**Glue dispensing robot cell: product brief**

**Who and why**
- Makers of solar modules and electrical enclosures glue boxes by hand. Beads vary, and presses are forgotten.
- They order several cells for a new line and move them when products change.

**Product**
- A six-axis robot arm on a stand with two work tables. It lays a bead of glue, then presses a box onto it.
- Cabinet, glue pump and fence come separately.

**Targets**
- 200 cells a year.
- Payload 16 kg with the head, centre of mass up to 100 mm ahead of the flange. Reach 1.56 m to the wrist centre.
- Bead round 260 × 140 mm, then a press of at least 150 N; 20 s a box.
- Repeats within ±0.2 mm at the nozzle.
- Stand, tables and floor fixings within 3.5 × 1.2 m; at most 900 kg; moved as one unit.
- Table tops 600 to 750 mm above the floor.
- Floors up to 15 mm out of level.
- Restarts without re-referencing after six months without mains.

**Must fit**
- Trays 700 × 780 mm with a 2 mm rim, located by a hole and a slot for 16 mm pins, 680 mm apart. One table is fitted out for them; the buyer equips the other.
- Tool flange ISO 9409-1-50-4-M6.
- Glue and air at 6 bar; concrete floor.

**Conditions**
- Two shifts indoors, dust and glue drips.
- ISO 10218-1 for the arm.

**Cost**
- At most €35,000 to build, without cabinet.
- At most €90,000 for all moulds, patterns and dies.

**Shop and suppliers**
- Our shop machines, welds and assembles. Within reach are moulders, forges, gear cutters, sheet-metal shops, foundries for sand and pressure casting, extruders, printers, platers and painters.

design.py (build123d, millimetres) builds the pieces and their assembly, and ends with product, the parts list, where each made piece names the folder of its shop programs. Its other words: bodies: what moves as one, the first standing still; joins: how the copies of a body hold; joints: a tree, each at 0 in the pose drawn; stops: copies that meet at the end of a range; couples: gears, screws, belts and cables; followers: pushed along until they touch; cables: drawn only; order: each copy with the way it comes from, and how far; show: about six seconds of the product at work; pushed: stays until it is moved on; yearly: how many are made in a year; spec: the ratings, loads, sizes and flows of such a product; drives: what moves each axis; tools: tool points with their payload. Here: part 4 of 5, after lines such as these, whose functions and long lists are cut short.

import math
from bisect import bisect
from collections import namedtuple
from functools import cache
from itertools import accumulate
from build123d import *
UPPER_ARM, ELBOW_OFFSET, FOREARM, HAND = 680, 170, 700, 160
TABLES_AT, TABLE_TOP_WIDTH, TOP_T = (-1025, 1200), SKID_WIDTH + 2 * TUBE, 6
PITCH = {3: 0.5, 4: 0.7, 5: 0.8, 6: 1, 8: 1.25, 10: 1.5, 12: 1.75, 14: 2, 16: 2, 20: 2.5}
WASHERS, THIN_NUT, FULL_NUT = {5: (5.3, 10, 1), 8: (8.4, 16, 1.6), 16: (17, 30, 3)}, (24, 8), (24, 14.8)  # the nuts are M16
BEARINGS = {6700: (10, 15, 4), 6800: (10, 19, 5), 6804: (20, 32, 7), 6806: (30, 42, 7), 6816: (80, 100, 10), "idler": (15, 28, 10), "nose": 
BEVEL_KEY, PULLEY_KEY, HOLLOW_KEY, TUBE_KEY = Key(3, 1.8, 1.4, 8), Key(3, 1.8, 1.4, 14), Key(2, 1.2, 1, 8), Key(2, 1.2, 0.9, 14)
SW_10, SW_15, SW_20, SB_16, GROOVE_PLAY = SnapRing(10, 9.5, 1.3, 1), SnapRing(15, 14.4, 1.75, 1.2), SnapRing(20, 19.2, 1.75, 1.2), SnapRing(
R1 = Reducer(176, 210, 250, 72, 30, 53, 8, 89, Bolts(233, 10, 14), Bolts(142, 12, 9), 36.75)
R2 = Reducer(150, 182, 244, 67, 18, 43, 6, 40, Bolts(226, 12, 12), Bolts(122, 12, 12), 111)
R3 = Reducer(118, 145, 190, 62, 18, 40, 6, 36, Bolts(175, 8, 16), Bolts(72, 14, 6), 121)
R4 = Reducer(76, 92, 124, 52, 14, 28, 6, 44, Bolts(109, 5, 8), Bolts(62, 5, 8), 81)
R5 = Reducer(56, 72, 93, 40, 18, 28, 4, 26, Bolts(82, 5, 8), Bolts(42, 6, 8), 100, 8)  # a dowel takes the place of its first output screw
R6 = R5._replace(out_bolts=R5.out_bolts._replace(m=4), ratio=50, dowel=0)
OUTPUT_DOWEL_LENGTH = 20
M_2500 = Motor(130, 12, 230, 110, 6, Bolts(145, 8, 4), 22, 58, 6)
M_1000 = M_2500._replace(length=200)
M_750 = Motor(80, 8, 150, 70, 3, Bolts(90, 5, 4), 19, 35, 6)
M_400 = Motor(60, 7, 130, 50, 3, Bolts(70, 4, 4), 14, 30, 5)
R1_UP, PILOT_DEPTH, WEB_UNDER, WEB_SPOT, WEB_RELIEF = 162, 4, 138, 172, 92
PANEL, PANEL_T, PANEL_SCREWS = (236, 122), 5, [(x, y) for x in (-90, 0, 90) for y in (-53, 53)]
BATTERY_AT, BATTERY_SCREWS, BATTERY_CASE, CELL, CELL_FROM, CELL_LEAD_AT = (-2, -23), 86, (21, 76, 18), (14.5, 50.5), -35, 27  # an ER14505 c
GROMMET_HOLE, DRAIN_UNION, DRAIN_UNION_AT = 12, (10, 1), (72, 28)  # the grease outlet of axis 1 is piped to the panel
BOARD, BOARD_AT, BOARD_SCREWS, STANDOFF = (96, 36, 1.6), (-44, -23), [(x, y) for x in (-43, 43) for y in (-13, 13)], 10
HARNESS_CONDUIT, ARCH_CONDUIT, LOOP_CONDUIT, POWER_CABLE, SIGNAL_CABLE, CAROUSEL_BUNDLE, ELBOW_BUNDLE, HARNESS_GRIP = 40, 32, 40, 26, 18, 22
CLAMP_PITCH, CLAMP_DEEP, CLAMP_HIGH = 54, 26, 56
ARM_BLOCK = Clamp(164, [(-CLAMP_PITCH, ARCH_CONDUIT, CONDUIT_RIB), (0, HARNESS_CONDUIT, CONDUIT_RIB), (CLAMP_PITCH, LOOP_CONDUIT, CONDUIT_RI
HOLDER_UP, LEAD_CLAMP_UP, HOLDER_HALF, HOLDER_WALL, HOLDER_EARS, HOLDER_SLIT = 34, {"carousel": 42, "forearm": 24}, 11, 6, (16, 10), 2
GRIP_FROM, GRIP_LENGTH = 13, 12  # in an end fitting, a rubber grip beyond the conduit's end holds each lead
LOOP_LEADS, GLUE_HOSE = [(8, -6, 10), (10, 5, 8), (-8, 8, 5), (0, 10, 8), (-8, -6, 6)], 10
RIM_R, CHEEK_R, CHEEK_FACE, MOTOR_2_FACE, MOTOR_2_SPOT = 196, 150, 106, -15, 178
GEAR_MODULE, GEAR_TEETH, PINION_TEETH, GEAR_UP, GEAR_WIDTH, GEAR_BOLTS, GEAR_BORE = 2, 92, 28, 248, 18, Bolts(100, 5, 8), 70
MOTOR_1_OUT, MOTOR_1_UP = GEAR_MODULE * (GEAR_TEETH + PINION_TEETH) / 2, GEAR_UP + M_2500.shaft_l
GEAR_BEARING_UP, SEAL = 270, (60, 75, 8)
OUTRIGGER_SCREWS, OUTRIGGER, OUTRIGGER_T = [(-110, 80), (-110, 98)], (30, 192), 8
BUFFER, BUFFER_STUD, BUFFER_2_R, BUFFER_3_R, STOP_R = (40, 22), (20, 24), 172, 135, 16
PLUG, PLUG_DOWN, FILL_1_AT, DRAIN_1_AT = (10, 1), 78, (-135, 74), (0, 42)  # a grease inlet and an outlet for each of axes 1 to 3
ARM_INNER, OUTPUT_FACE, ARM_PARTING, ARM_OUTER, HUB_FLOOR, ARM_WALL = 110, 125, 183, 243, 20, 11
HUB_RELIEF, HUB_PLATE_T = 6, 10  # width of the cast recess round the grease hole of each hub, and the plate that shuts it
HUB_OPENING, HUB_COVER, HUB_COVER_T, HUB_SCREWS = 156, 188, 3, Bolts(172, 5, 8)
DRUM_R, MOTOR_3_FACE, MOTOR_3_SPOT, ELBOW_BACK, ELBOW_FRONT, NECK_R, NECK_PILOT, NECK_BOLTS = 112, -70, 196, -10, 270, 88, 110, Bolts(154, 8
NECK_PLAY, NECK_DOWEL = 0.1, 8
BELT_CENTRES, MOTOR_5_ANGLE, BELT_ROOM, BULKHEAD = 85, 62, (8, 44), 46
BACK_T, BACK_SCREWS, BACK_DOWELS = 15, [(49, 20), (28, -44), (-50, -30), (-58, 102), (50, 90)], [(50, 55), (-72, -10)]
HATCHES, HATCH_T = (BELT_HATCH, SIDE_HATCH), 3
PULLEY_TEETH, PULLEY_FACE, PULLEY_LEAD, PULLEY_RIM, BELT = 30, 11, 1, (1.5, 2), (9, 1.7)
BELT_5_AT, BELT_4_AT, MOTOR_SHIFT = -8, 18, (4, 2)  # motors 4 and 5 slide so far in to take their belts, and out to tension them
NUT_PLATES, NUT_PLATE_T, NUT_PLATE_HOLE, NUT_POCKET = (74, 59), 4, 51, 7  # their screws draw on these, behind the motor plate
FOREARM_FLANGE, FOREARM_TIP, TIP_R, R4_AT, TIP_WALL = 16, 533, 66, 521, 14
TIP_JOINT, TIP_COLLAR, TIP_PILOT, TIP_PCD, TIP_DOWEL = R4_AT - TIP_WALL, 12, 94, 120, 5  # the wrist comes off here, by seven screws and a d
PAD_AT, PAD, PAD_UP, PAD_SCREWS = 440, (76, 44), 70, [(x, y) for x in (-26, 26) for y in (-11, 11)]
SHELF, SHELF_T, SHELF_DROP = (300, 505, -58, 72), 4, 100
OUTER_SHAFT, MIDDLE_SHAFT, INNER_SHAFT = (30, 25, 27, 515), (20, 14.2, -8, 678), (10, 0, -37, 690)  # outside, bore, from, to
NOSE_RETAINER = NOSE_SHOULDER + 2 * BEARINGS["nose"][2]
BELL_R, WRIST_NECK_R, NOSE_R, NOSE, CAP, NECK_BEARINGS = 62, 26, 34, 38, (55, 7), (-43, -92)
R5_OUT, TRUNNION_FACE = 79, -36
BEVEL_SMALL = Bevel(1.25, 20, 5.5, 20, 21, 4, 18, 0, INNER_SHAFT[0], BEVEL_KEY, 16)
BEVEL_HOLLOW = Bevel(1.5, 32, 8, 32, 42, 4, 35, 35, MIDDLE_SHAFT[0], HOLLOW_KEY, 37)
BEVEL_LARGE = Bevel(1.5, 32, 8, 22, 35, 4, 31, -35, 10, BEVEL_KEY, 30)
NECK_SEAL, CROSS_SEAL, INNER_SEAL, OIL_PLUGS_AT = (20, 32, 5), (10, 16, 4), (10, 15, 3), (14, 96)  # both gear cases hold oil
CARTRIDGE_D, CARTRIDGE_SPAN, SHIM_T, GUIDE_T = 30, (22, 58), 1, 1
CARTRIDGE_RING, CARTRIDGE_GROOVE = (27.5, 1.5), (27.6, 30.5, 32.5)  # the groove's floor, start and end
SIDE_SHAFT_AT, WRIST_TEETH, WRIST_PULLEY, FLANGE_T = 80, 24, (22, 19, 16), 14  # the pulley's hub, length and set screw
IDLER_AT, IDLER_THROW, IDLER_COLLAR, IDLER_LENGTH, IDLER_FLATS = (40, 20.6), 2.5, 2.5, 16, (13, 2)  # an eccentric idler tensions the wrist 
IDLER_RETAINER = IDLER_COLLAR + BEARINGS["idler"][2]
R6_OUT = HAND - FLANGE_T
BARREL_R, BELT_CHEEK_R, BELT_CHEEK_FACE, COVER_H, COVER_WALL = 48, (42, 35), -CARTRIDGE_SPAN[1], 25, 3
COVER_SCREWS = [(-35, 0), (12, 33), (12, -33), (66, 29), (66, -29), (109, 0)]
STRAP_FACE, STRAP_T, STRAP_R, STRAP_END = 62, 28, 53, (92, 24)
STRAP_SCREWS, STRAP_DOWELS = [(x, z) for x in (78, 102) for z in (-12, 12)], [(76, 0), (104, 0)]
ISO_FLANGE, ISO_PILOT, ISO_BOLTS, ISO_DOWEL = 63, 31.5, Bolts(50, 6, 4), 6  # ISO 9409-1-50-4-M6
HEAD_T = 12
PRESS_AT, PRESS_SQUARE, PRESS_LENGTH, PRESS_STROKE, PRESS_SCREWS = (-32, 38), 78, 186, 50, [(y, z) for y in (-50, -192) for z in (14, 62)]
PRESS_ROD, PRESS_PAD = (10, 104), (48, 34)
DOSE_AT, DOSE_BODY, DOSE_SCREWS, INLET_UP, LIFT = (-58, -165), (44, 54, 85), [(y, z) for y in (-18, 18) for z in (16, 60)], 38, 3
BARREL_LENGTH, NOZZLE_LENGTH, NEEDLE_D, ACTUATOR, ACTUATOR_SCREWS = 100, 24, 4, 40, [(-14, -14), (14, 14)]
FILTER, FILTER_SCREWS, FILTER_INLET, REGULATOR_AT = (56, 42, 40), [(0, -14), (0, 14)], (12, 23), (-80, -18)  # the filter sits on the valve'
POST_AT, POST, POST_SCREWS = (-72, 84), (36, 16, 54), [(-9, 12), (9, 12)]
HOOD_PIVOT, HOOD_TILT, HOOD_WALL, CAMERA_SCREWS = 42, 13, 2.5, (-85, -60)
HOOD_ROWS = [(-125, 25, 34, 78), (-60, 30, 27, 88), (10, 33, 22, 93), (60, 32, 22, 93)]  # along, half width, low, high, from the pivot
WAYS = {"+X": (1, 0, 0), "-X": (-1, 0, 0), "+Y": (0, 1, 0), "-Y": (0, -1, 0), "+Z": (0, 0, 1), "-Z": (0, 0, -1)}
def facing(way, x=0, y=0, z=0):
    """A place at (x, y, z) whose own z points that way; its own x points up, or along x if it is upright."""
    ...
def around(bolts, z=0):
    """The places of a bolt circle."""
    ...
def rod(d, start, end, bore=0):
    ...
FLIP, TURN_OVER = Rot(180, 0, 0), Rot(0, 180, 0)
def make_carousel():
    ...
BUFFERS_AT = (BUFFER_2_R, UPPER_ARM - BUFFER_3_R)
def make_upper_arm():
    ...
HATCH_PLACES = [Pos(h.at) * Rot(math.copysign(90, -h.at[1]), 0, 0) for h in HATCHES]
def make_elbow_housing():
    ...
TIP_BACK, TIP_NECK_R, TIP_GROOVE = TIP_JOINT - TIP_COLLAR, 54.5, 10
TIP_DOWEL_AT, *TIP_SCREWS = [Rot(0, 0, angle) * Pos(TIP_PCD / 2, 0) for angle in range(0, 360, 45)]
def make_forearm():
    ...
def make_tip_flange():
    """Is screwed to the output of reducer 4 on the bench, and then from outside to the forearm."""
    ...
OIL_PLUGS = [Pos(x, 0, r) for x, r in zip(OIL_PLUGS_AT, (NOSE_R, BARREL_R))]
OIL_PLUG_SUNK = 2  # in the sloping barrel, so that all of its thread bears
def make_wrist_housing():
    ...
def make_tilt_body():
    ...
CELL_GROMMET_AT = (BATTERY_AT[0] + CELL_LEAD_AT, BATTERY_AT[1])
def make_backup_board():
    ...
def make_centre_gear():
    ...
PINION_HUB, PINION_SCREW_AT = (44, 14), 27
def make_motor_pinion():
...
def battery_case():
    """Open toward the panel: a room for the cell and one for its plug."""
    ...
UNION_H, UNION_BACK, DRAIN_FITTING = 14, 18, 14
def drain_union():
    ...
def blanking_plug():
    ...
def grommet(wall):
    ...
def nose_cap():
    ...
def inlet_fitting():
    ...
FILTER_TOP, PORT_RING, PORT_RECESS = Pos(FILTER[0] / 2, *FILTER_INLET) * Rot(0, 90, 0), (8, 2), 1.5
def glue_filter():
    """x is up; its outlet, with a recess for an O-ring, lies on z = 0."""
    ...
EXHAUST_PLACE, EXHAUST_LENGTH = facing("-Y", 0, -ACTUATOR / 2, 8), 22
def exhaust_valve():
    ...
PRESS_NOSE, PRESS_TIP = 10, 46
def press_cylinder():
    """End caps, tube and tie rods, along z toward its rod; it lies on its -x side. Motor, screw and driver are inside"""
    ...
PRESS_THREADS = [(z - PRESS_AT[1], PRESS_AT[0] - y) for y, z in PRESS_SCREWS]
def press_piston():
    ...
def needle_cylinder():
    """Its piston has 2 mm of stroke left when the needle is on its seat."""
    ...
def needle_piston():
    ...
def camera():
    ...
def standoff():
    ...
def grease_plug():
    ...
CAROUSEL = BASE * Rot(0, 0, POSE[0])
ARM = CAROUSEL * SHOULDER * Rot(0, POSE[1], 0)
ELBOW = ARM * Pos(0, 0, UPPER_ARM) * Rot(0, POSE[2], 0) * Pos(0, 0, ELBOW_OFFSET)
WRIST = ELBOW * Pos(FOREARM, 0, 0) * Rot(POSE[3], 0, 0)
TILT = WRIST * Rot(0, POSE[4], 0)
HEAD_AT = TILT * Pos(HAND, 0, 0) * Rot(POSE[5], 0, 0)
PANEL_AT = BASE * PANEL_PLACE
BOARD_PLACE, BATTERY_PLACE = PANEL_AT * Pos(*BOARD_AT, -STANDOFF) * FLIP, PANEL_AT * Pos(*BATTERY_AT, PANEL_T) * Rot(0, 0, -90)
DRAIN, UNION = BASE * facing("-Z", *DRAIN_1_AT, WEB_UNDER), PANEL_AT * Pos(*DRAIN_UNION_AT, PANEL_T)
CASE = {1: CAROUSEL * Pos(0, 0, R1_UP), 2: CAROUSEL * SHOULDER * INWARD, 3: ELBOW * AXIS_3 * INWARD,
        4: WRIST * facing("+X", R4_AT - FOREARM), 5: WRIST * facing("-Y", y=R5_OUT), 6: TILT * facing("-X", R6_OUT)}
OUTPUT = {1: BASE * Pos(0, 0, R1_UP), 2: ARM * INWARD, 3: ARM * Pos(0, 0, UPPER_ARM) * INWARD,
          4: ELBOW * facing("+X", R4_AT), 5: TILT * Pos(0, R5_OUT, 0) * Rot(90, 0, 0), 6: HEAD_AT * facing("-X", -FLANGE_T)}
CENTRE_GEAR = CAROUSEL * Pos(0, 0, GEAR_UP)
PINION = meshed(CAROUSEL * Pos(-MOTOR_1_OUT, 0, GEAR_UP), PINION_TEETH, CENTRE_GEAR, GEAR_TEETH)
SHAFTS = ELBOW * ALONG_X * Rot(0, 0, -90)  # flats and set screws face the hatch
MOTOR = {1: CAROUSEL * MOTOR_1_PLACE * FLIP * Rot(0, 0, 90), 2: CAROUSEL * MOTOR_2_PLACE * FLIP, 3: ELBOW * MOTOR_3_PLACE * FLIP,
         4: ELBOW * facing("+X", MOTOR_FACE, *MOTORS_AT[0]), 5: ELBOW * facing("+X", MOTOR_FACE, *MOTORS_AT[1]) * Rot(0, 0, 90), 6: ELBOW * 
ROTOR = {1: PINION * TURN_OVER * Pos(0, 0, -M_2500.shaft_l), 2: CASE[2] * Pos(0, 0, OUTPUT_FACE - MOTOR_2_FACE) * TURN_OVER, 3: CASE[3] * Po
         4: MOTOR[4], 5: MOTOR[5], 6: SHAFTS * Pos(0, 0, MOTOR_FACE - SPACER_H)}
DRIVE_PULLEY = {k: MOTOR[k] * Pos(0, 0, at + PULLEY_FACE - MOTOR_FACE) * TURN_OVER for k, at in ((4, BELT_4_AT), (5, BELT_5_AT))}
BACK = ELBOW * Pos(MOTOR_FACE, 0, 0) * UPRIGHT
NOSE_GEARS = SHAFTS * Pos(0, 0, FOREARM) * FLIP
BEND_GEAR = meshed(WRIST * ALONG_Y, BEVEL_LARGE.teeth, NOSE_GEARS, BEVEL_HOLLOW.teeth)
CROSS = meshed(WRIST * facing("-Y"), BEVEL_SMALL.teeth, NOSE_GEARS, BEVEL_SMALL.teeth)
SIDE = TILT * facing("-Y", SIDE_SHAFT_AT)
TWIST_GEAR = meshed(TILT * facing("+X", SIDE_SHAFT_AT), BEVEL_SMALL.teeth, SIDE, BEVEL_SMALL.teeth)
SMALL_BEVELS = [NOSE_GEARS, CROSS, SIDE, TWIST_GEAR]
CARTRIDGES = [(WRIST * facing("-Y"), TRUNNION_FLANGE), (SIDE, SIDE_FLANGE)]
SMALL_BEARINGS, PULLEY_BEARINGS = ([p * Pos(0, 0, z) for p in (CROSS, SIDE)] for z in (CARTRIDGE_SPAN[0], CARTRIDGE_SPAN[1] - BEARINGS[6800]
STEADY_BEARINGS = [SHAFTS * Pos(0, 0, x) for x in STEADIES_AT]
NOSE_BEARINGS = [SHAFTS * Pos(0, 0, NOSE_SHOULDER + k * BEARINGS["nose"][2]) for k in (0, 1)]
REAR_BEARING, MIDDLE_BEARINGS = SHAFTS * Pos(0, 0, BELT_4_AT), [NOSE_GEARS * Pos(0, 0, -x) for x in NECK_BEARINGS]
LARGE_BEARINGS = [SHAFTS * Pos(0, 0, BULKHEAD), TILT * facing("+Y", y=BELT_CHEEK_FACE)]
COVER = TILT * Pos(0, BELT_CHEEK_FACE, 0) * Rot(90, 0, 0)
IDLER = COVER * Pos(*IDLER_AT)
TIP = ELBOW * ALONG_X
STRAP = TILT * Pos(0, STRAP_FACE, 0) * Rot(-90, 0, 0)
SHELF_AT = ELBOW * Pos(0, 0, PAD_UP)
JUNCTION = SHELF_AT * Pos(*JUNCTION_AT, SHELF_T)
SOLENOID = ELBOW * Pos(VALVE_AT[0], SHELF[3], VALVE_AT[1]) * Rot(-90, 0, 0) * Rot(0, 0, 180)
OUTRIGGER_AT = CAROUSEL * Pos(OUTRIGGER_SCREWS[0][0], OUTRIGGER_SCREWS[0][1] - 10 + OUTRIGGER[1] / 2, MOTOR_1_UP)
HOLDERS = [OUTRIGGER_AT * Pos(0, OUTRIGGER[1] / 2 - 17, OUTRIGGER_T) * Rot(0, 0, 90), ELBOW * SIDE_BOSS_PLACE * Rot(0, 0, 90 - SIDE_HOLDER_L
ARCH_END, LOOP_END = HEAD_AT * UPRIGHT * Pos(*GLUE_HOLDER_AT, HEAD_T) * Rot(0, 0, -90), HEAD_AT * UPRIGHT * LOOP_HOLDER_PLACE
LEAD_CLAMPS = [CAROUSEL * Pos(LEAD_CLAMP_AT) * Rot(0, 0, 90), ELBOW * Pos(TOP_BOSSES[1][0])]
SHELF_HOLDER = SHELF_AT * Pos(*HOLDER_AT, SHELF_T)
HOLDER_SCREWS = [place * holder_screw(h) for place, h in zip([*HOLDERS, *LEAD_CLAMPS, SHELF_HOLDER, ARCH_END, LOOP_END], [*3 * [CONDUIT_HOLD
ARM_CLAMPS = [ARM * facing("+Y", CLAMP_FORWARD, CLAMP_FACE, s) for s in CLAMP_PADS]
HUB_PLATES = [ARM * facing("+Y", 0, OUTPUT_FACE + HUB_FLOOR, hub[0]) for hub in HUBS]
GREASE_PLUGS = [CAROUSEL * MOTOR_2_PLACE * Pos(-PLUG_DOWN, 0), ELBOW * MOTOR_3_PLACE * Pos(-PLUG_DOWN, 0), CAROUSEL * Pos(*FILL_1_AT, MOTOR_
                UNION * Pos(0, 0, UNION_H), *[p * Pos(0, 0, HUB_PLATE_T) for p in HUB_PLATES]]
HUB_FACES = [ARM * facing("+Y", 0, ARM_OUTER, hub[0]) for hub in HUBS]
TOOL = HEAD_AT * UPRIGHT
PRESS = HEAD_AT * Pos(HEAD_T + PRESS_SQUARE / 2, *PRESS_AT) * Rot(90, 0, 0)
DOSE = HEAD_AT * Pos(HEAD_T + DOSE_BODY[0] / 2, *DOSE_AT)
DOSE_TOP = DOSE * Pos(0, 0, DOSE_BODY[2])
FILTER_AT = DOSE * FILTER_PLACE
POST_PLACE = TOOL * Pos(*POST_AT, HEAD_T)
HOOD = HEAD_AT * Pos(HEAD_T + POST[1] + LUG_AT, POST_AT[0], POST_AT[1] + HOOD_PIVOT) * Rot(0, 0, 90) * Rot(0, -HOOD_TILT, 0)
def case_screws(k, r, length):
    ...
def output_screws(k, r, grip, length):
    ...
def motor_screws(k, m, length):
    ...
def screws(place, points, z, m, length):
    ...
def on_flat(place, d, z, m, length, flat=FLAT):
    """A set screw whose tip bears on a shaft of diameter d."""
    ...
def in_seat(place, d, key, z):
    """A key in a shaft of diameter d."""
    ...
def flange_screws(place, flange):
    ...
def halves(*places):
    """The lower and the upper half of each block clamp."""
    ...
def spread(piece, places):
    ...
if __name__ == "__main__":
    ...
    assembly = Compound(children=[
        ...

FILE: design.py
        UNION * drain_union(),  # Drain union-1
        *spread(standoff(), [BOARD_PLACE * Pos(*p, -STANDOFF) for p in BOARD_SCREWS]),  # Board standoff
        BOARD_PLACE * make_backup_board(),  # Backup board-1
        *screws(BOARD_PLACE, BOARD_SCREWS, BOARD[2], 3, 6),  # Board screw
        BATTERY_PLACE * facing("+Y", 0, CELL_FROM, CELL[0] / 2) * rod(CELL[0], 0, CELL[1]),  # Battery pack-1
        BATTERY_PLACE * battery_case(),  # Battery case-1
        PANEL_AT * Pos(*CELL_GROMMET_AT) * FLIP * grommet(PANEL_T),  # Panel grommet-1
        *screws(BATTERY_PLACE, BATTERY_EARS, 2, 3, 6),  # Battery screw

        CASE[1] * reducer_case(R1),  # Reducer 1 case-1
        OUTPUT[1] * reducer_output(R1),  # Reducer 1 output-1
        CASE[1] * reducer_1_input(),  # Reducer 1 input-1
        *case_screws(1, R1, 40),  # Reducer 1 case screw
        *output_screws(1, R1, R1_UP - WEB_UNDER, 45),  # Reducer 1 output screw
        CENTRE_GEAR * make_centre_gear(),  # Centre gear-1
        *spread(cap_screw(5, 20), [CENTRE_GEAR * p for p in around(GEAR_BOLTS, GEAR_WIDTH - 5.5)]),  # Centre gear screw
        CAROUSEL * Pos(0, 0, GEAR_BEARING_UP) * bearing_ring(6816, False),  # Gear bearing inner ring-1
        CAROUSEL * Pos(0, 0, GEAR_BEARING_UP) * bearing_ring(6816, True),  # Gear bearing outer ring-1
        CAROUSEL * Pos(0, 0, GEAR_BEARING_UP + BEARINGS[6816][2] + 1) * lip_seal(*SEAL),  # Sleeve seal-1
        CAROUSEL * make_carousel(),  # Carousel-1
        PINION * make_motor_pinion(),  # Motor pinion-1
        on_flat(PINION, M_2500.shaft, PINION_SCREW_AT, 6, 10, 0.01),  # Pinion set screw-1
        *spread(motor_stator(M_2500), [MOTOR[1], MOTOR[2]]),  # Main motor stator
        *spread(motor_rotor(M_2500), [ROTOR[1], ROTOR[2]]),  # Main motor rotor
        *spread(motor_brake(M_2500), [MOTOR[1], MOTOR[2]]),  # Main motor brake
        *spread(motor_encoder(M_2500), [MOTOR[1], MOTOR[2]]),  # Main motor encoder
        *spread(motor_plugs(M_2500), [MOTOR[1], MOTOR[2]]),  # Main motor plugs
        *motor_screws(1, M_2500, 25) + motor_screws(2, M_2500, 25),  # Main motor screw
        *spread(o_ring(106, 2.5), [MOTOR[k] * Pos(0, 0, 2.8) for k in (1, 2, 3)]),  # Motor O-ring
        *spread(grease_plug(), GREASE_PLUGS),  # Grease plug
        OUTRIGGER_AT * make_outrigger(),  # Outrigger-1
        *screws(CAROUSEL, OUTRIGGER_SCREWS, MOTOR_1_UP + OUTRIGGER_T, 6, 16),  # Outrigger screw
        *spread(conduit_holder(CONDUIT_HOLDER), HOLDERS),  # Conduit holder
        LEAD_CLAMPS[0] * conduit_holder(CAROUSEL_CLAMP),  # Lead clamp-1
        LEAD_CLAMPS[1] * conduit_holder(ELBOW_CLAMP),  # Elbow lead clamp-1
        *spread(cap_screw(4, HOLDER_EARS[0]), HOLDER_SCREWS),  # Holder screw

        CASE[2] * reducer_case(R2),  # Reducer 2 case-1
        OUTPUT[2] * reducer_output(R2),  # Reducer 2 output-1
        CASE[2] * input_gear(R2, MOTOR_2_FACE),  # Reducer 2 input-1
        *case_screws(2, R2, 45),  # Reducer 2 case screw
        *output_screws(2, R2, HUB_FLOOR + HUB_PLATE_T, 50),  # Reducer 2 output screw
        *spread(cap_screw(6, 30), [CASE[k] * Pos(0, 0, shaft_tip(face) - 15) * FLIP for k, face in ((2, MOTOR_2_FACE), (3, MOTOR_3_FACE))]),  # Input screw
        ARM * make_upper_arm(),  # Upper arm-1
        HUB_PLATES[0] * make_shoulder_plate(),  # Shoulder plate-1
        HUB_PLATES[1] * make_elbow_plate(),  # Elbow plate-1
        *spread(make_hub_cover(), HUB_FACES),  # Hub cover
        *spread(cap_screw(HUB_SCREWS.m, 12), [face * p for face in HUB_FACES for p in around(HUB_SCREWS, HUB_COVER_T)]),  # Hub cover screw
        *spread(buffer(), [ARM * facing("-Y", 0, ARM_INNER, s) for s in BUFFERS_AT]),  # Buffer
        *spread(clamp_half(ARM_BLOCK), halves(*ARM_CLAMPS)),  # Conduit clamp
        *[s for p in ARM_CLAMPS for s in screws(p, ARM_BLOCK.screws, CLAMP_HIGH, 6, 65)],  # Conduit clamp screw

        CASE[3] * reducer_case(R3),  # Reducer 3 case-1
        OUTPUT[3] * reducer_output(R3),  # Reducer 3 output-1
        CASE[3] * input_gear(R3, MOTOR_3_FACE),  # Reducer 3 input-1
        *case_screws(3, R3, 40),  # Reducer 3 case screw
        *output_screws(3, R3, HUB_FLOOR + HUB_PLATE_T, 50),  # Reducer 3 output screw
        ELBOW * make_elbow_housing(),  # Elbow housing-1
        MOTOR[3] * motor_stator(M_1000),  # Motor 3 stator-1
        ROTOR[3] * motor_rotor(M_1000),  # Motor 3 rotor-1
        MOTOR[3] * motor_brake(M_1000),  # Motor 3 brake-1
        MOTOR[3] * motor_encoder(M_1000),  # Motor 3 encoder-1
        MOTOR[3] * motor_plugs(M_1000),  # Motor 3 plugs-1
        *motor_screws(3, M_1000, 30),  # Motor 3 screw

        BACK * make_motor_plate(),  # Motor plate-1
        *screws(BACK * FLIP, [(y, -z) for y, z in BACK_SCREWS], -6.5, 6, 20),  # Motor plate screw
        *spread(rod(8, 0, 20), [BACK * Pos(*p, BACK_T - 9) for p in BACK_DOWELS]),  # Motor plate dowel
        MOTOR[4] * Pos(0, 0, BACK_T - NUT_POCKET) * make_motor_4_nut_plate(),  # Motor 4 nut plate-1
        MOTOR[5] * Pos(0, 0, BACK_T - NUT_POCKET) * make_motor_5_nut_plate(),  # Motor 5 nut plate-1
        MOTOR[4] * motor_stator(M_750),  # Motor 4 stator-1
        ROTOR[4] * motor_rotor(M_750),  # Motor 4 rotor-1
        MOTOR[4] * motor_brake(M_750),  # Motor 4 brake-1
        MOTOR[4] * motor_encoder(M_750),  # Motor 4 encoder-1
        MOTOR[4] * motor_plugs(M_750),  # Motor 4 plugs-1
        *motor_screws(4, M_750, 20),  # Motor 4 screw
        *spread(motor_stator(M_400), [MOTOR[5], MOTOR[6]]),  # Wrist motor stator
        *spread(motor_rotor(M_400), [ROTOR[5], ROTOR[6]]),  # Wrist motor rotor
        *spread(motor_brake(M_400), [MOTOR[5], MOTOR[6]]),  # Wrist motor brake
        *spread(motor_encoder(M_400), [MOTOR[5], MOTOR[6]]),  # Wrist motor encoder
        *spread(motor_plugs(M_400), [MOTOR[5], MOTOR[6]]),  # Wrist motor plugs
        *motor_screws(5, M_400, 20),  # Motor 5 screw
        *motor_screws(6, M_400, 60),  # Motor 6 screw
        SHAFTS * Pos(0, 0, MOTOR_FACE) * FLIP * make_motor_spacer(),  # Motor spacer-1
        SHAFTS * Pos(0, 0, MOTOR_FACE) * FLIP * SPACER_PLUG * blanking_plug(),  # Spacer plug-1
        SHAFTS * Pos(0, 0, COUPLING_AT) * coupling(),  # Coupling-1
        *spread(cap_screw(4, 12), [SHAFTS * Pos(0, 0, COUPLING_AT) * p for p in COUPLING_SCREWS]),  # Coupling screw
        DRIVE_PULLEY[4] * make_motor_4_pulley(),  # Motor 4 pulley-1
        DRIVE_PULLEY[5] * make_motor_5_pulley(),  # Motor 5 pulley-1
        SHAFTS * Pos(0, 0, BELT_4_AT) * make_outer_pulley(),  # Outer pulley-1
        SHAFTS * Pos(0, 0, BELT_5_AT) * make_middle_pulley(),  # Middle pulley-1
        on_flat(DRIVE_PULLEY[4], M_750.shaft, PULLEY_4[2], 5, 6, 0.01),  # Drive set screw-1
        on_flat(DRIVE_PULLEY[5], M_400.shaft, PULLEY_5[2], 5, 6, 0.01),  # Drive set screw-2
        on_flat(SHAFTS, MIDDLE_SHAFT[0], BELT_5_AT + MIDDLE_PULLEY[2], 5, 6),  # Drive set screw-3
        on_flat(SHAFTS, OUTER_SHAFT[0], BELT_4_AT + OUTER_PULLEY[2], 5, 6),  # Drive set screw-4
        on_flat(SHAFTS, OUTER_SHAFT[0], R4_AT + R4_SCREW_AT, 5, 6),  # Drive set screw-5
        *[in_seat(SHAFTS, s.sizes[0], *key) for s in (OUTER, MIDDLE) for key in s.keys if key[0] is TUBE_KEY],  # Tube key
        *spread(belt(PULLEY_TEETH, BELT_CENTRES), [ELBOW * facing("+X", at + 1) * Rot(0, 0, a) for at, a in ((BELT_4_AT, 0), (BELT_5_AT, MOTOR_5_ANGLE))]),  # Belt
        ELBOW * HATCH_PLACES[0] * make_belt_hatch(),  # Belt hatch-1
        ELBOW * HATCH_PLACES[1] * make_side_hatch(),  # Side hatch-1
        *[s for h, p in zip(HATCHES, HATCH_PLACES) for s in screws(ELBOW * p, h.screws, HATCH_T, 4, 10)],  # Hatch screw
        SHAFTS * make_outer_shaft(),  # Outer shaft-1
        SHAFTS * make_middle_shaft(),  # Middle shaft-1
        SHAFTS * make_inner_shaft(),  # Inner shaft-1
        SHAFTS * Pos(0, 0, MIDDLE.rings[0][1]) * snap_ring(SW_20),  # Gear circlip-1
        SHAFTS * Pos(0, 0, MIDDLE.rings[1][1]) * snap_ring(SB_16),  # Bore circlip-1
        SHAFTS * Pos(0, 0, INNER.rings[0][1]) * snap_ring(SW_10),  # Shaft circlip-1
        REAR_BEARING * bearing_ring(6804, False),  # Rear bearing inner ring-1
        REAR_BEARING * bearing_ring(6804, True),  # Rear bearing outer ring-1
        *spread(bearing_ring(6806, False), LARGE_BEARINGS),  # Large bearing inner ring
        *spread(bearing_ring(6806, True), LARGE_BEARINGS),  # Large bearing outer ring
        *spread(bearing_ring(6804, False), MIDDLE_BEARINGS),  # Middle bearing inner ring
        *spread(bearing_ring(6804, True), MIDDLE_BEARINGS),  # Middle bearing outer ring
        *spread(bearing_ring(6800, False), SMALL_BEARINGS),  # Small bearing inner ring
        *spread(bearing_ring(6800, True), SMALL_BEARINGS),  # Small bearing outer ring
        *spread(bearing_ring(6800, False), PULLEY_BEARINGS),  # Pulley bearing inner ring
        *spread(bearing_ring(6800, True), PULLEY_BEARINGS),  # Pulley bearing outer ring
        *spread(bearing_ring(6700, False), STEADY_BEARINGS),  # Steady bearing inner ring
        *spread(bearing_ring(6700, True), STEADY_BEARINGS),  # Steady bearing outer ring
        *spread(bearing_ring("nose", False), NOSE_BEARINGS),  # Nose bearing inner ring
        *spread(bearing_ring("nose", True), NOSE_BEARINGS),  # Nose bearing outer ring
        NOSE_BEARINGS[0] * Pos(0, 0, -SW_10.thick - 1) * FLIP * lip_seal(*INNER_SEAL),  # Inner shaft seal-1

        TIP * make_forearm(),  # Forearm-1
        *spread(washer(8), [TIP * p for p in around(NECK_BOLTS, ELBOW_FRONT + FOREARM_FLANGE)]),  # Forearm washer
        *spread(cap_screw(NECK_BOLTS.m, 35), [TIP * p for p in around(NECK_BOLTS, ELBOW_FRONT + FOREARM_FLANGE + WASHERS[8][2])]),  # Forearm screw
        TIP * Pos(0, NECK_BOLTS.pcd / 2, ELBOW_FRONT - 11) * rod(NECK_DOWEL, 0, 24),  # Forearm dowel-1
        TIP * make_tip_flange(),  # Tip flange-1
        TIP * TIP_DOWEL_AT * Pos(0, 0, TIP_JOINT - 8.5) * rod(TIP_DOWEL, 0, 16),  # Tip dowel-1
        *spread(washer(5), [TIP * p * Pos(0, 0, TIP_BACK) * FLIP for p in TIP_SCREWS]),  # Tip washer
        *spread(cap_screw(5, 25), [TIP * p * Pos(0, 0, TIP_BACK - WASHERS[5][2]) * FLIP for p in TIP_SCREWS]),  # Tip screw
        SHELF_AT * make_valve_shelf(),  # Valve shelf-1
        *screws(SHELF_AT * Pos(PAD_AT, 0), PAD_SCREWS, SHELF_T, 6, 12),  # Shelf screw
        SHELF_HOLDER * conduit_holder(HOSE_HOLDER),  # Hose holder-1
        SHELF_HOLDER * Pos(0, 0, -SHELF_T - 6.8) * hexagon(13, 6.8, hole=8),  # Hose holder nut-1
        JUNCTION * bolted_box((56, 34, 76), JUNCTION_SCREWS, 4, 4, 5),  # Junction box-1
        *screws(JUNCTION, JUNCTION_SCREWS, 4, 4, 8),  # Junction box screw
        SOLENOID * solenoid_valve(),  # Solenoid valve-1
        *screws(SOLENOID, VALVE_SCREWS, VALVE_H, 4, 25),  # Solenoid valve screw

        CASE[4] * reducer_case(R4),  # Reducer 4 case-1
        OUTPUT[4] * reducer_output(R4),  # Reducer 4 output-1
        SHAFTS * Pos(0, 0, R4_AT) * reducer_4_input(),  # Reducer 4 input-1
        *case_screws(4, R4, 25),  # Reducer 4 case screw
        *spread(washer(5), [OUTPUT[4] * p * FLIP for p in around(R4.out_bolts, -TIP_WALL)]),  # Reducer 4 washer
        *output_screws(4, R4, TIP_WALL + WASHERS[5][2], 25),  # Reducer 4 output screw
        WRIST * make_wrist_housing(),  # Wrist housing-1
        WRIST * facing("+X", NOSE - CAP[1]) * nose_cap(),  # Nose cap-1
        MIDDLE_BEARINGS[1] * Pos(0, 0, BEARINGS[6804][2] + 0.5) * lip_seal(*NECK_SEAL),  # Neck seal-1
        *spread(lip_seal(*CROSS_SEAL), [p * Pos(0, 0, -CROSS_SEAL[2] - 0.5) for p in PULLEY_BEARINGS]),  # Cross shaft seal
        *spread(set_screw(PLUG[0], 8), [WRIST * OIL_PLUGS[0], TILT * OIL_PLUGS[1] * Pos(0, 0, -OIL_PLUG_SUNK)]),  # Oil plug
        NOSE_GEARS * bevel_gear(BEVEL_HOLLOW),  # Hollow bevel gear-1
        BEND_GEAR * bevel_gear(BEVEL_LARGE),  # Large bevel gear-1
        *spread(bevel_gear(BEVEL_SMALL), SMALL_BEVELS),  # Small bevel gear
        *[in_seat(p, b.bore, b.key, b.key_at) for p, b in zip([*SMALL_BEVELS, BEND_GEAR], [*4 * [BEVEL_SMALL], BEVEL_LARGE])],  # Bevel key
        in_seat(NOSE_GEARS, MIDDLE_SHAFT[0], HOLLOW_KEY, BEVEL_HOLLOW.key_at),  # Hollow gear key-1

        *[in_seat(p, CROSS_SHAFT[0], *SHORT.keys[1]) for p in (CROSS, SIDE)],  # Pulley key
        *[on_flat(p, 10, BEVEL_SMALL.screw_at, BEVEL_SMALL.screw, 5) for p in SMALL_BEVELS],  # Bevel set screw
        on_flat(NOSE_GEARS, MIDDLE_SHAFT[0], BEVEL_HOLLOW.screw_at, 4, 6),  # Wrist set screw-1
        on_flat(BEND_GEAR, 10, BEVEL_LARGE.screw_at, 4, 6),  # Wrist set screw-2
        *[on_flat(p, CROSS_SHAFT[0], BELT_6_AT + WRIST_PULLEY[2], 4, 6) for p in (CROSS, SIDE)],  # Wrist set screw
        NOSE_GEARS * Pos(0, 0, BEVEL_HOLLOW.back) * rod(24, 0, SHIM_T, 20.1),  # Large shim-1
        NOSE_GEARS * Pos(0, 0, BEVEL_SMALL.back) * rod(12, 0, FOREARM - BEVEL_SMALL.back - NOSE_RETAINER, 10.1),  # Nose shim-1
        *spread(rod(12, 0, SHIM_T, 10.1), [p * Pos(0, 0, z) for p in (CROSS, SIDE) for z in (BEVEL_SMALL.back, CARTRIDGE_SPAN[1])]),  # Small shim
        CARTRIDGES[0][0] * make_bearing_cartridge(),  # Bearing cartridge-1
        CARTRIDGES[1][0] * make_side_cartridge(),  # Side cartridge-1
        *flange_screws(*CARTRIDGES[0]),  # Bearing cartridge screw
        *flange_screws(*CARTRIDGES[1]),  # Side cartridge screw
        *spread(o_ring(*CARTRIDGE_RING), [p * Pos(0, 0, sum(CARTRIDGE_GROOVE[1:]) / 2) for p, _ in CARTRIDGES]),  # Cartridge O-ring
        *spread(make_cross_shaft(), [CROSS, SIDE]),  # Cross shaft
        *spread(make_wrist_pulley(), [p * Pos(0, 0, BELT_6_AT) for p in (CROSS, SIDE)]),  # Wrist pulley
        *spread(make_belt_guide(), [p * Pos(0, 0, BELT_6_AT - GUIDE_T) for p in (CROSS, SIDE)]),  # Belt guide
        COVER * Pos(0, 0, SHIM_T + GUIDE_T + 1) * belt(WRIST_TEETH, SIDE_SHAFT_AT, (*IDLER_AT, BEARINGS["idler"][1] / 2)),  # Wrist belt-1
        IDLER * make_idler_bush(),  # Idler bush-1
        IDLER * Pos(0, 0, IDLER_COLLAR) * bearing_ring("idler", False),  # Idler bearing inner ring-1
        IDLER * Pos(0, 0, IDLER_COLLAR) * bearing_ring("idler", True),  # Idler bearing outer ring-1
        IDLER * Pos(0, 0, IDLER_RETAINER) * snap_ring(SW_15),  # Idler circlip-1
        IDLER * Pos(IDLER_THROW, 0, IDLER_LENGTH) * cap_screw(5, 25),  # Idler screw-1
        CASE[5] * reducer_case(R5),  # Reducer 5 case-1
        OUTPUT[5] * reducer_output(R5),  # Reducer 5 output-1
        BEND_GEAR * Pos(0, 0, R5_OUT) * FLIP * stub_input(BEVEL_LARGE, R5_OUT, 12),  # Reducer 5 input-1
        *case_screws(5, R5, 20),  # Reducer 5 case screw
        *output_screws(5, R5, STRAP_FACE + STRAP_T - R5_OUT - 6.5, 16),  # Reducer 5 output screw
        OUTPUT[5] * OUTPUT_DOWEL * Pos(0, 0, -OUTPUT_DOWEL_LENGTH / 2) * rod(R5.dowel, 0, OUTPUT_DOWEL_LENGTH),  # Reducer 5 dowel-1
        TILT * make_tilt_body(),  # Tilt body-1
        COVER * make_belt_cover(),  # Belt cover-1
        *screws(COVER, COVER_SCREWS, COVER_H, 4, 35),  # Belt cover screw
        STRAP * make_drive_strap(),  # Drive strap-1
        *screws(STRAP, STRAP_SCREWS, STRAP_T - 6.5, 6, 35),  # Strap screw
        *spread(rod(5, 0, 16), [STRAP * Pos(*p, -8) for p in STRAP_DOWELS]),  # Strap dowel
        CASE[6] * reducer_case(R5),  # Reducer 6 case-1
        OUTPUT[6] * reducer_output(R6),  # Reducer 6 output-1
        TWIST_GEAR * Pos(0, 0, R6_OUT - SIDE_SHAFT_AT) * FLIP * stub_input(BEVEL_SMALL, R6_OUT - SIDE_SHAFT_AT, 11),  # Reducer 6 input-1
        *case_screws(6, R6, 20),  # Reducer 6 case screw
        *output_screws(6, R6, FLANGE_T - 4.5, 20),  # Reducer 6 output screw
        HEAD_AT * facing("+X", -FLANGE_T) * make_tool_flange(),  # Tool flange-1

        TOOL * Pos(0, 0, -6) * make_centring_disc(),  # Centring disc-1
        TOOL * Pos(0, ISO_BOLTS.pcd / 2, -7) * rod(ISO_DOWEL, 0, 16),  # Flange dowel-1
        TOOL * make_tool_plate(),  # Tool plate-1
        *spread(cap_screw(ISO_BOLTS.m, 20), [TOOL * p for p in around(ISO_BOLTS, HEAD_T)]),  # Tool plate screw
        ARCH_END * conduit_holder(ARCH_FITTING),  # Arch holder-1
        ARCH_END * Pos(GRIP_FROM, 0, HOLDER_UP) * lead_grip(ARCH_CONDUIT, 0, GRIP_LENGTH, [(0, 0, GLUE_HOSE)]),  # Hose grip-1
        LOOP_END * conduit_holder(LOOP_FITTING),  # Loop holder-1
        LOOP_END * Pos(GRIP_FROM, 0, HOLDER_UP) * lead_grip(LOOP_CONDUIT, 0, GRIP_LENGTH, LOOP_LEADS),  # Lead grip-1
        PRESS * press_cylinder(),  # Press cylinder-1
        PRESS * press_piston(),  # Press piston-1
        *screws(TOOL * FLIP, [(y, -z) for y, z in PRESS_SCREWS], 0, 8, 20),  # Press cylinder screw
        PRESS * Pos(0, 0, PRESS_LENGTH + PRESS_TIP) * make_press_rod(),  # Press rod-1
        PRESS * Pos(0, 0, PRESS_LENGTH + PRESS_TIP + PRESS_ROD[1]) * make_press_pad(),  # Press pad-1
        DOSE * make_valve_body(),  # Valve body-1
        *screws(TOOL, shifted(DOSE_AT, DOSE_SCREWS), HEAD_T + DOSE_BODY[0] - 5.5, 5, 50),  # Valve body screw
        DOSE * Pos(0, 0, BARREL_AT) * rod(20, 0, SEAL_RING_T, 16.2),  # Barrel sealing ring-1
        DOSE * Pos(0, 0, BARREL_AT) * make_barrel(),  # Barrel-1
        DOSE * Pos(0, 0, NOZZLE_AT) * rod(15.5, 0, SEAL_RING_T, 12.2),  # Nozzle sealing ring-1
        DOSE * Pos(0, 0, NOZZLE_AT) * make_nozzle(),  # Nozzle-1
        DOSE * Pos(0, 0, NEEDLE_TIP) * make_needle(),  # Needle-1
        DOSE_TOP * Pos(0, 0, -GLAND_DEPTH - ROD_SEAL[2]) * lip_seal(*ROD_SEAL),  # Needle seal-1
        DOSE_TOP * Pos(0, 0, -GLAND_DEPTH) * make_seal_gland(),  # Seal gland-1
        DOSE_TOP * needle_cylinder(),  # Needle cylinder-1
        DOSE_TOP * needle_piston(),  # Needle piston-1
        *screws(DOSE_TOP, ACTUATOR_SCREWS, ACTUATOR, 4, 50),  # Needle cylinder screw
        DOSE_TOP * EXHAUST_PLACE * exhaust_valve(),  # Quick exhaust valve-1
        FILTER_AT * FILTER_TOP * inlet_fitting(),  # Glue inlet-1
        FILTER_AT * glue_filter(),  # Glue filter-1
        FILTER_AT * Pos(0, 0, PORT_RECESS / 2) * o_ring(*PORT_RING),  # Filter O-ring-1
        *screws(FILTER_AT, FILTER_SCREWS, FILTER[2], 5, 50),  # Filter screw
        TOOL * Pos(*REGULATOR_AT, HEAD_T) * regulator(),  # Air regulator-1
        *screws(TOOL, shifted(REGULATOR_AT, REGULATOR_SCREWS), HEAD_T + 44, 5, 55),  # Regulator screw
        POST_PLACE * make_camera_post(),  # Camera post-1
        *screws(POST_PLACE, POST_SCREWS, POST[1] - 5.5, 5, 20),  # Post screw
        HOOD * make_camera_hood(),  # Camera hood-1
        HOOD * facing("+X", HOOD_ROWS[-1][0], 0, CAMERA_UP + 15) * grommet(HOOD_WALL),  # Camera grommet-1
        HOOD * facing("-Y", y=LUG_AT - LUG_T) * washer(8),  # Hood washer-1
        HOOD * facing("-Y", y=LUG_AT - LUG_T - WASHERS[8][2]) * cap_screw(8, 25),  # Hood screw-1
        HOOD * Pos(sum(CAMERA_SCREWS) / 2, 0, CAMERA_UP) * camera(),  # Camera-1
        *screws(HOOD * FLIP, [(x, 0) for x in CAMERA_SCREWS], 17 - CAMERA_UP, 4, 25),  # Camera screw
    ])


# ================================================================ product
ORANGE, BLUE, BLACK, PALE = "#dc8a42 paint", "#235e9e paint", "#2a2c30 paint", "#c8cbd0 paint"
S235, ALU, CAST_ALU, GEAR_STEEL, STAINLESS = "mild steel S235", "aluminium 6061-T6", "aluminium A356", "alloy steel 42CrMo4", "stainless steel 304"


def n(name, count, first=1):
    """The names of count copies."""
    return [f"{name}-{k}" for k in range(first, first + count)]


def one(*names, k=1):
    return [f"{name}-{k}" for name in names]


def point(place, x=0, y=0, z=0):
    return [round(v, 3) for v in (place * Pos(x, y, z)).position]


def toward(place, way="+Z"):
    return [round(v, 6) for v in (place * Pos(*WAYS[way])).position - place.position]


def thread(m, place, depth, male=False, pitch=None):
    """A thread that runs from a place along its -z."""
    return {"male": male, "d": m, "pitch": pitch or PITCH[m], "from": point(place), "to": point(place, z=-depth)}


def made(material, finish, *names, **more):
    return {name: {"folder": name.lower().replace(" ", "_"), "material": material, "finish": finish, **more} for name in names}


def bought(name, what, finish, grams, material="steel", **more):
    return {name: {"bought": what, "finish": finish, "material": material, "grams": grams, **more}}


def standard(what, *names):
    return {name: {"bought": what} for name in names}


def servo(name, what, m, grams):
    what += " with 24 V holding brake and absolute encoder"
    tapped_end = {"threads": [thread(6, Pos(0, 0, m.shaft_l), 19)]} if m.square > 100 else {}
    return {**bought(name + " stator", what, BLACK, round(0.58 * grams)), **bought(name + " rotor", what, "steel", round(0.22 * grams), **tapped_end),
            **bought(name + " brake", what, BLACK, round(0.14 * grams)), **bought(name + " encoder", what, "black plastic", round(0.04 * grams), "PA6-GF30"),
            **bought(name + " plugs", what, "#b9bbbe paint" if m.square < 100 else "#55585c paint", round(0.02 * grams), "zinc")}


def reducer(k, what, r, grams, case="steel", threads=()):
    holes = [thread(r.out_bolts.m, p, output_thread(r)) for p in output_bolts(r)]
    return {**bought(f"Reducer {k} case", what, case, round(0.42 * grams)), **bought(f"Reducer {k} output", what, "steel", round(0.53 * grams), threads=holes),
            **bought(f"Reducer {k} input", what, "steel", round(0.05 * grams), **({"threads": list(threads)} if threads else {}))}


def mitre_gear(name, b, grams):
    kind = f"ground spiral mitre gear, {'right' if b.spiral > 0 else 'left'} hand" if b.spiral else "straight mitre gear"
    return bought(name, f"stock {kind}, module {b.module}, {b.teeth} teeth, case-hardened, finished bore {b.bore} with keyway {b.key.size} P9", "blackened steel", grams,
                  threads=[thread(b.screw, facing("+X", b.hub / 2, 0, b.screw_at), (b.hub - b.bore) / 2)])


def bought_key(name, key, grams):
    return bought(name, f"parallel key DIN 6885 A {key.size}x{key.size}x{key.length}", "steel", grams)


def sealed_bearing(name, what, *grams):
    return {k: v for ring, g in zip(("inner", "outer"), grams) for k, v in bought(f"{name} bearing {ring} ring", f"ball bearing {what}, greased for life", "steel", g).items()}


def ring_clamp(name, kind, h, grams):
    far_ear = holder_screw(h) * Pos(0, 0, -(HOLDER_EARS[0] + HOLDER_SLIT) / 2)
    return bought(name, f"ribbed {kind} {h.d} with M{h.m}x{h.stud} steel stud", "black plastic", grams, "PA6", threads=[thread(h.m, Pos(), h.stud, True), thread(4, far_ear, (HOLDER_EARS[0] - HOLDER_SLIT) / 2)])


PRESS_UNIT = "electric cylinder 24 V 60 W with ball screw and built-in driver, stroke 50, 187 N at stall, side-tapped caps, female rod end"
NEEDLE_UNIT = "short-stroke pneumatic cylinder 25x5, double acting, with closing spring"
pieces = {
    **made(S235, BLUE, "Skid beam", "Cross member", "Foot", "Deck", "Left tray", "Right tray", "Table leg", "Short rail", "Long rail", "Top bearer"),
    **made(S235, PALE, "Table top", "Index plate"),
    **made(S235, BLACK, "Plinth plate", "Column", "Head plate", "Lower gusset", "Upper gusset", "Connector panel", "Outrigger", "Hub cover"),
    **made("structural steel S355", "blackened steel", "Shoulder plate", "Elbow plate"),
    **made(S235, "blackened steel", "Belt guide", "Motor 4 nut plate", "Motor 5 nut plate", "Stop rocker"),
    **made(S235, "#8a5a38 paint", "Valve shelf"),
    **made(S235, "#6c6b68 paint", "Floor plate"),
    **made("ductile iron", "#3a3d42 paint", "Base"),
    **made("ductile iron", ORANGE, "Carousel"),
    **made(CAST_ALU, ORANGE, "Upper arm", "Elbow housing", "Forearm", "Wrist housing", "Tilt body"),
    **made(ALU, ORANGE, "Motor plate", "Motor spacer", "Belt cover", "Drive strap", "Belt hatch", "Side hatch", "Tip flange"),
    **made(ALU, "aluminium", "Motor 4 pulley", "Motor 5 pulley", "Outer pulley", "Middle pulley", "Wrist pulley", "Centring disc"),
    **made(ALU, "#85878a anodised aluminium", "Valve body"),
    **made(ALU, "#26272a anodised aluminium", "Tool plate", "Camera post"),
    **made(GEAR_STEEL, "steel", "Centre gear", "Motor pinion"),
    **made("steel C45", "steel", "Cable sleeve", "Bearing cartridge", "Side cartridge", "Idler bush"),
    **made("hardened shaft steel", "steel", "Outer shaft", "Middle shaft", "Inner shaft", "Cross shaft"),
    **made("steel C45", "blackened steel", "Tool flange"),
    **made(GEAR_STEEL, "blackened steel", "Press rod", threads=[thread(10, Pos(0, 0, -2.5), 11.5, True), thread(8, Pos(0, 0, PRESS_ROD[1] + 12), 10, True)]),
    **made(ALU, "#77797c anodised aluminium", "Press pad", threads=[thread(8, FLIP, 14)]),
    **made("stainless steel 303", "#54423e paint", "Barrel", threads=[thread(16, Pos(0, 0, BARREL_STUB), BARREL_STUB - 3, True), thread(12, Pos(0, 0, -BARREL_LENGTH) * FLIP, BARREL_SOCKET)]),
    **made("stainless steel 303", "stainless steel", "Seal gland"),
    **made("stainless steel 303", "stainless steel", "Nozzle", threads=[thread(12, Pos(0, 0, NOZZLE_SEAT), NOZZLE_SEAT - 3, True)]),
    **made("stainless steel 303", "stainless steel", "Needle", threads=[thread(4, Pos(0, 0, NEEDLE_LENGTH), NEEDLE_THREAD + 1, True)]),
    **made("PA12", "#34383e plastic", "Camera hood"),
    **made("FR4", "green", "Backup board"),
    **servo("Main motor", "AC servo motor 2.5 kW 200 V 11.9 Nm, 2000 rpm rated, 3000 at most,", M_2500, 12500),
    **servo("Motor 3", "AC servo motor 1 kW 200 V 4.77 Nm, 2000 rpm rated, 3200 at most,", M_1000, 8500),
    **servo("Motor 4", "AC servo motor 750 W 200 V 2.39 Nm, 3000 rpm rated, 4500 at most,", M_750, 3600),
    **servo("Wrist motor", "AC servo motor 400 W 200 V 1.27 Nm, 3000 rpm rated, 5500 at most,", M_400, 1900),
    **reducer(1, "hollow cycloidal reducer size 100C, 36.75:1", R1, 19500, threads=[thread(GEAR_BOLTS.m, p, 12) for p in around(GEAR_BOLTS, GEAR_UP - R1_UP)]),
    **reducer(2, "cycloidal reducer size 110E, 111:1", R2, 17400),
    **reducer(3, "cycloidal reducer size 40E, 121:1", R3, 9300),
    **reducer(4, "hollow strain wave reducer size 25, 81:1 on its case", R4, 2100, "#b8703a paint", [thread(5, facing("+X", R4.bore / 2, 0, R4_SCREW_AT), 7)]),
    **reducer(5, "strain wave reducer size 20, 100:1", R5, 1000),
    **reducer(6, "strain wave reducer size 20, 50:1", R6, 1000),
    **mitre_gear("Small bevel gear", BEVEL_SMALL, 23), **mitre_gear("Hollow bevel gear", BEVEL_HOLLOW, 110), **mitre_gear("Large bevel gear", BEVEL_LARGE, 80),
    **bought_key("Tube key", TUBE_KEY, 0.4), **bought_key("Bevel key", BEVEL_KEY, 0.5), **bought_key("Hollow gear key", HOLLOW_KEY, 0.25), **bought_key("Pulley key", PULLEY_KEY, 0.9),
    **bought("Gear circlip", "flat wire circlip SW 20", "blackened steel", 1, flexible=True), **bought("Shaft circlip", "flat wire circlip SW 10", "blackened steel", 0.3, flexible=True),
    **bought("Bore circlip", "flat wire circlip SB 16", "blackened steel", 0.6, flexible=True), **bought("Idler circlip", "flat wire circlip SW 15", "blackened steel", 0.7, flexible=True),
    **standard("BEARING 6800", "Small bearing inner ring", "Small bearing outer ring"),
    **standard("BEARING 6804", "Middle bearing inner ring", "Middle bearing outer ring"),
    **bought("Idler bearing inner ring", "double-row ball bearing 3902-2RS 15x28x10", "steel", 9), **bought("Idler bearing outer ring", "double-row ball bearing 3902-2RS 15x28x10", "steel", 15),
    **bought("Coupling", "bellows coupling 32x40, 5 Nm, clamp hubs, bores 14 with keyway and 10", "aluminium", 60, "aluminium",
             threads=[thread(4, p * Pos(0, 0, -COUPLING_SEAT - COUPLING_SLIT / 2), 10) for p in COUPLING_SCREWS]),
    **sealed_bearing("Large", "6806-2RS 30x42x7", 10, 16), **sealed_bearing("Steady", "6700-2RS 10x15x4", 0.8, 1.2), **sealed_bearing("Nose", "MR1610-2RS 10x16x4", 1, 1.5),
    **sealed_bearing("Pulley", "6800-2RS 10x19x5", 2, 3.5), **sealed_bearing("Rear", "6804-2RS C3 20x32x7", 7, 11),
    **bought("Gear bearing inner ring", "ball bearing 6816 80x100x10", "steel", 60), **bought("Gear bearing outer ring", "ball bearing 6816 80x100x10", "steel", 90),
    **bought("Sleeve seal", "shaft seal 60x75x8 NBR", "black rubber", 20, "rubber NBR"), **bought("Needle seal", "rod seal 4x10x5 FKM", "black rubber", 1, "rubber FKM"),
    **bought("Nose cap", "sealing cap 55x7 NBR", "black rubber", 18, "rubber NBR"),
    **bought("Neck seal", "shaft seal 20x32x5 FKM", "black rubber", 6, "rubber FKM"), **bought("Cross shaft seal", "shaft seal 10x16x4 FKM", "black rubber", 1, "rubber FKM"),
    **bought("Inner shaft seal", "shaft seal 10x15x3 FKM", "black rubber", 0.7, "rubber FKM"), **bought("Spacer plug", "blanking plug for an 8 mm hole", "black rubber", 0.4, "rubber NBR"),
    **bought("Oil plug", "taper plug DIN 906 M10x1", "zinc steel", 4, threads=[thread(PLUG[0], Pos(), 8, True, PLUG[1])]),
    **bought("Barrel sealing ring", "sealing ring DIN 7603 A16x20x1.5 aluminium", "aluminium", 0.4, "aluminium"),
    **bought("Nozzle sealing ring", "sealing ring DIN 7603 A12x15.5x1.5 aluminium", "aluminium", 0.3, "aluminium"),
    **bought("Sleeve grommet", "cable grommet for a 52 mm tube", "black rubber", 7, "rubber NBR"), **bought("Camera grommet", "cable grommet 5 in a 12 mm hole", "black rubber", 1, "rubber NBR"),
    **bought("Panel grommet", "cable grommet 5 in a 12 mm hole, for a 5 mm panel", "black rubber", 1, "rubber NBR"),
    **bought("Belt", "timing belt HTD 320-5M-9", "black rubber", 12, "rubber CR"), **bought("Wrist belt", "timing belt HTD 285-5M-9", "black rubber", 10, "rubber CR"),
    **bought("Large shim", "shim ring 20x24x1", "brass", 1, "brass"), **bought("Small shim", "shim ring 10x12x1", "brass", 0.3, "brass"),
    **bought("Nose shim", "shim ring 10x12x3, chosen in steps of 0.05", "brass", 0.8, "brass"),
    **bought("Buffer", "stop pin 40x22, steel 10.9 in a polyurethane sleeve, M20 stud", "black plastic", 190, threads=[thread(BUFFER_STUD[0], Pos(), BUFFER_STUD[1], True)]),
    **bought("Grease plug", "screw plug M10x1 with captive NBR seal", "zinc steel", 6, threads=[thread(PLUG[0], Pos(), 8, True, PLUG[1])]),
    **ring_clamp("Conduit holder", "conduit clamp", CONDUIT_HOLDER, 40), **ring_clamp("Hose holder", "conduit clamp", HOSE_HOLDER, 35),
    **ring_clamp("Arch holder", "conduit end fitting", ARCH_FITTING, 50), **ring_clamp("Loop holder", "conduit end fitting", LOOP_FITTING, 55),
    **ring_clamp("Lead clamp", "cable clamp", CAROUSEL_CLAMP, 22), **ring_clamp("Elbow lead clamp", "cable clamp", ELBOW_CLAMP, 21),
    **bought("Conduit clamp", "half of a ribbed block clamp for conduits 32, 40 and 40", "black plastic", 85, "PA6"),
    **bought("Deck clamp", "half of a ribbed block clamp for conduits 40 and 32 and cables 26 and 18", "black plastic", 90, "PA6"),
    **bought("Harness clamp", "half of a ribbed block clamp 44", "black plastic", 35, "PA6"), **bought("Harness grip", "strain relief grommet 44 for six leads", "black rubber", 30, "rubber NBR"),
    **bought("Hose grip", "strain relief grommet 32 for one hose", "black rubber", 11, "rubber NBR"), **bought("Lead grip", "strain relief grommet 40 for five leads", "black rubber", 16, "rubber NBR"),
    **bought("Tube cap", "ribbed insert for square tube 40x2", "black plastic", 8, "PE"),
    **bought("Rest button", "rest button 18x10 with M6 stud", "blackened steel", 20, threads=[thread(6, Pos(), TOP_T - 1, True)]),
    **bought("Locating pin", "locating pin 16x45 with M6 stud", "steel", 70, threads=[thread(6, Pos(), TOP_T - 1, True)]),
    **bought("Drain fitting", "hose fitting M10x1 for 8 mm grease hose, with captive NBR seal", "zinc steel", 11, threads=[thread(PLUG[0], Pos(), 8, True, PLUG[1])]),
    **bought("Drain union", "bulkhead union M10x1 for 8 mm grease hose", "zinc steel", 26, threads=[thread(DRAIN_UNION[0], Pos(), PANEL_T + 1, True, DRAIN_UNION[1]), thread(PLUG[0], Pos(0, 0, UNION_H), 10, pitch=PLUG[1])]),
    **bought("Power socket", "keyed modular heavy-duty connector 24 B, 500 V: 6 contacts of 70 A, 3 of 40 A, 20 of 16 A and earth, with gasket", "zinc steel", 330, "aluminium"),
    **bought("Signal socket", "keyed circular connector MS3102 22-14, 19 poles, with gasket", "zinc steel", 55, "aluminium"),
    **bought("Earth lug", "ring terminal M6 for 4 mm2", "brass", 0.7, "brass"),
    **bought("Board standoff", "hexagon spacer M3x10 male-female", "brass", 2, "brass", threads=[thread(3, Pos(), PANEL_T, True), thread(3, Pos(0, 0, STANDOFF), 6)]),
    **bought("Battery pack", "primary lithium battery ER14505 3.6 V 2.4 Ah with fuse, lead and plug", "black plastic", 19, "ABS"),
    **bought("Battery case", "surface case for one AA cell, with gasket", "black plastic", 16, "ABS"),
    **bought("Junction box", "sensor junction box 24 V, 4 ports", "#3c3438 plastic", 220, "PA6"),
    **bought("Solenoid valve", "5/2 solenoid valve G1/8, 24 V 2 W, 2 to 8 bar, with piped exhaust", "#6d6870 paint", 240, "aluminium"),
    **bought("Air regulator", "pressure regulator G1/8 with backflow valve", "#b0606c plastic", 110, "aluminium"),
    **bought("Quick exhaust valve", "quick exhaust valve M5 for 6 mm tube", "zinc steel", 8, "brass", threads=[thread(5, Pos(), 4, True)]),
    **bought("Glue filter", "manifold-mounted adhesive filter 25 bar", "#5c5654 paint", 230, "aluminium", threads=[thread(INLET[0], FILTER_TOP, 16, pitch=INLET[1])]),
    **bought("Glue inlet", "hose fitting M10x1 for 10 mm hose, with captive FKM seal", "stainless steel", 15, "stainless steel", threads=[thread(INLET[0], Pos(), 8, True, INLET[1])]),
    **bought("Camera", "machine vision camera 24 V 3 W with lens", "black plastic", 130, "aluminium", threads=[thread(4, facing("-Z", x - sum(CAMERA_SCREWS) / 2), 10) for x in CAMERA_SCREWS]),
    **bought("Press cylinder", PRESS_UNIT, BLACK, 1350, "aluminium", threads=[thread(8, facing("-X", -PRESS_SQUARE / 2, *p), 12) for p in PRESS_THREADS]),
    **bought("Press piston", PRESS_UNIT, "blackened steel", 520, threads=[thread(10, Pos(0, 0, PRESS_LENGTH + PRESS_TIP), 18)]),
    **bought("Needle cylinder", NEEDLE_UNIT, "#6d6f72 paint", 130, "aluminium", threads=[thread(5, EXHAUST_PLACE, 5)]),
    **bought("Needle piston", NEEDLE_UNIT, "steel", 30, threads=[thread(4, Pos(0, 0, 2 - NEEDLE_THREAD) * FLIP, 10)]),
    **bought("Toggle clamp", "vertical toggle clamp 1 kN", "zinc steel", 170), **bought("Toggle clamp grip", "vertical toggle clamp 1 kN", "#c8384a plastic", 15, "PVC"),
    **standard("ORING 106x2.5", "Motor O-ring"), **standard("ORING 8x2", "Filter O-ring"), **standard("ORING 27.5x1.5", "Cartridge O-ring"),
    **standard("ISO7089 M8", "Hood washer", "Forearm washer"), **standard("ISO7089 M5", "Tip washer", "Reducer 4 washer"), **standard("ISO7089 M16", "Foot washer"),
    **standard("ROD M16x90", "Levelling stud"), **standard("ISO4035 M16", "Levelling nut"), **standard("ISO4032 M16", "Foot nut"), **standard("ISO4017 M16x40", "Plinth bolt"), **standard("ISO4032 M8", "Hose holder nut"),
    **standard("ISO2338 8x20", "Motor plate dowel", "Reducer 5 dowel"), **standard("ISO2338 5x16", "Strap dowel", "Tip dowel"), **standard("ISO2338 6x16", "Flange dowel"),
    **standard("ISO2338 8x24", "Forearm dowel"), **standard("ISO2338 10x60", "Rocker pin"), **standard("ISO2338 12x28", "Base dowel", "Plinth dowel"),
    **standard("ISO4026 M6x10", "Pinion set screw"), **standard("ISO4026 M5x6", "Drive set screw"), **standard("ISO4026 M4x6", "Wrist set screw"), **standard("ISO4026 M4x5", "Bevel set screw"),
    # Screws are grade 12.9; they, the set screws, the needle and the press rod go in with medium thread locker.
    **{name + " screw": {"bought": "ISO4762 " + size} for size, names in {
        "M3x6": ["Board", "Battery", "Index plate"], "M3x8": ["Signal socket"], "M3x10": ["Side cartridge"], "M4x8": ["Junction box", "Power socket"], "M4x10": ["Hatch", "Bearing cartridge"],
        "M4x12": ["Coupling"], "M4x16": ["Holder"], "M4x20": ["Motor 5", "Reducer 6 output"], "M4x25": ["Solenoid valve", "Camera"], "M4x35": ["Belt cover"], "M4x50": ["Needle cylinder"], "M4x60": ["Motor 6"],
        "M5x8": ["Toggle clamp"], "M5x12": ["Hub cover", "Panel"], "M5x20": ["Centre gear", "Motor 4", "Reducer 5 case", "Reducer 6 case", "Post"],
        "M5x25": ["Reducer 4 case", "Reducer 4 output", "Tip", "Idler"], "M5x50": ["Valve body", "Filter"], "M5x55": ["Regulator"],
        "M6x10": ["Earth"], "M6x12": ["Shelf"], "M6x16": ["Outrigger", "Reducer 5 output"], "M6x20": ["Motor plate", "Tool plate"], "M6x30": ["Input"], "M6x35": ["Strap"],
        "M6x65": ["Conduit clamp", "Deck clamp", "Harness clamp"], "M8x20": ["Press cylinder"], "M8x25": ["Main motor", "Hood"], "M8x30": ["Motor 3"], "M8x35": ["Forearm"], "M8x40": ["Reducer 3 case"],
        "M10x40": ["Reducer 1 case"], "M12x45": ["Reducer 1 output", "Reducer 2 case"], "M12x50": ["Reducer 2 output"], "M14x50": ["Reducer 3 output"]}.items() for name in names},
    **standard("ISO4762 M20x45", "Base bolt"),
}

MOTOR_NAMES = {1: ("Main motor", 1), 2: ("Main motor", 2), 3: ("Motor 3", 1), 4: ("Motor 4", 1), 5: ("Wrist motor", 1), 6: ("Wrist motor", 2)}
motor_case = lambda k: [f"{MOTOR_NAMES[k][0]} {part}-{MOTOR_NAMES[k][1]}" for part in ("stator", "brake", "encoder", "plugs")]
rotor = lambda k: f"{MOTOR_NAMES[k][0]} rotor-{MOTOR_NAMES[k][1]}"
whole_motor = lambda k: [*motor_case(k), rotor(k)]
whole_reducer = lambda k: one(*(f"Reducer {k} {part}" for part in ("case", "output", "input")))
inner = lambda size, *ks: [f"{size} bearing inner ring-{k}" for k in ks]
outer = lambda size, *ks: [f"{size} bearing outer ring-{k}" for k in ks]
rings = lambda size, k: inner(size, k) + outer(size, k)
small_bevel = lambda k: one("Bevel key", "Small bevel gear", "Bevel set screw", k=k)
case_bolts, out_bolts = (lambda k, r: n(f"Reducer {k} case screw", r.case_bolts.n)), (lambda k, r: n(f"Reducer {k} output screw", len(output_bolts(r))))

bodies = {
    "frame": one("Skid beam"),
    "stop rocker": one("Stop rocker"),
    "carousel": [*one("Carousel", "Reducer 1 case", "Reducer 2 case", "Sleeve seal", "Grease plug", "Outrigger", "Conduit holder", "Lead clamp"), "Grease plug-3", *outer("Gear", 1), *motor_case(1), *motor_case(2),
                 *case_bolts(1, R1), *case_bolts(2, R2), *n("Main motor screw", 8), *n("Motor O-ring", 2), *n("Outrigger screw", 2), "Holder screw-1", "Holder screw-4"],
    "centre gear": [*one("Centre gear", "Reducer 1 input"), *inner("Gear", 1), *n("Centre gear screw", 8)],
    "rotor 1": [rotor(1), *one("Motor pinion", "Pinion set screw")],
    "rotor 2": [rotor(2), *one("Reducer 2 input", "Input screw")],
    "upper arm": [*one("Upper arm", "Reducer 2 output", "Reducer 3 output", "Shoulder plate", "Elbow plate"), *n("Grease plug", 2, 5), *out_bolts(2, R2), *out_bolts(3, R3), *n("Hub cover", 2), *n("Hub cover screw", 16),
                  *n("Buffer", 2), *n("Conduit clamp", 4), *n("Conduit clamp screw", 4)],
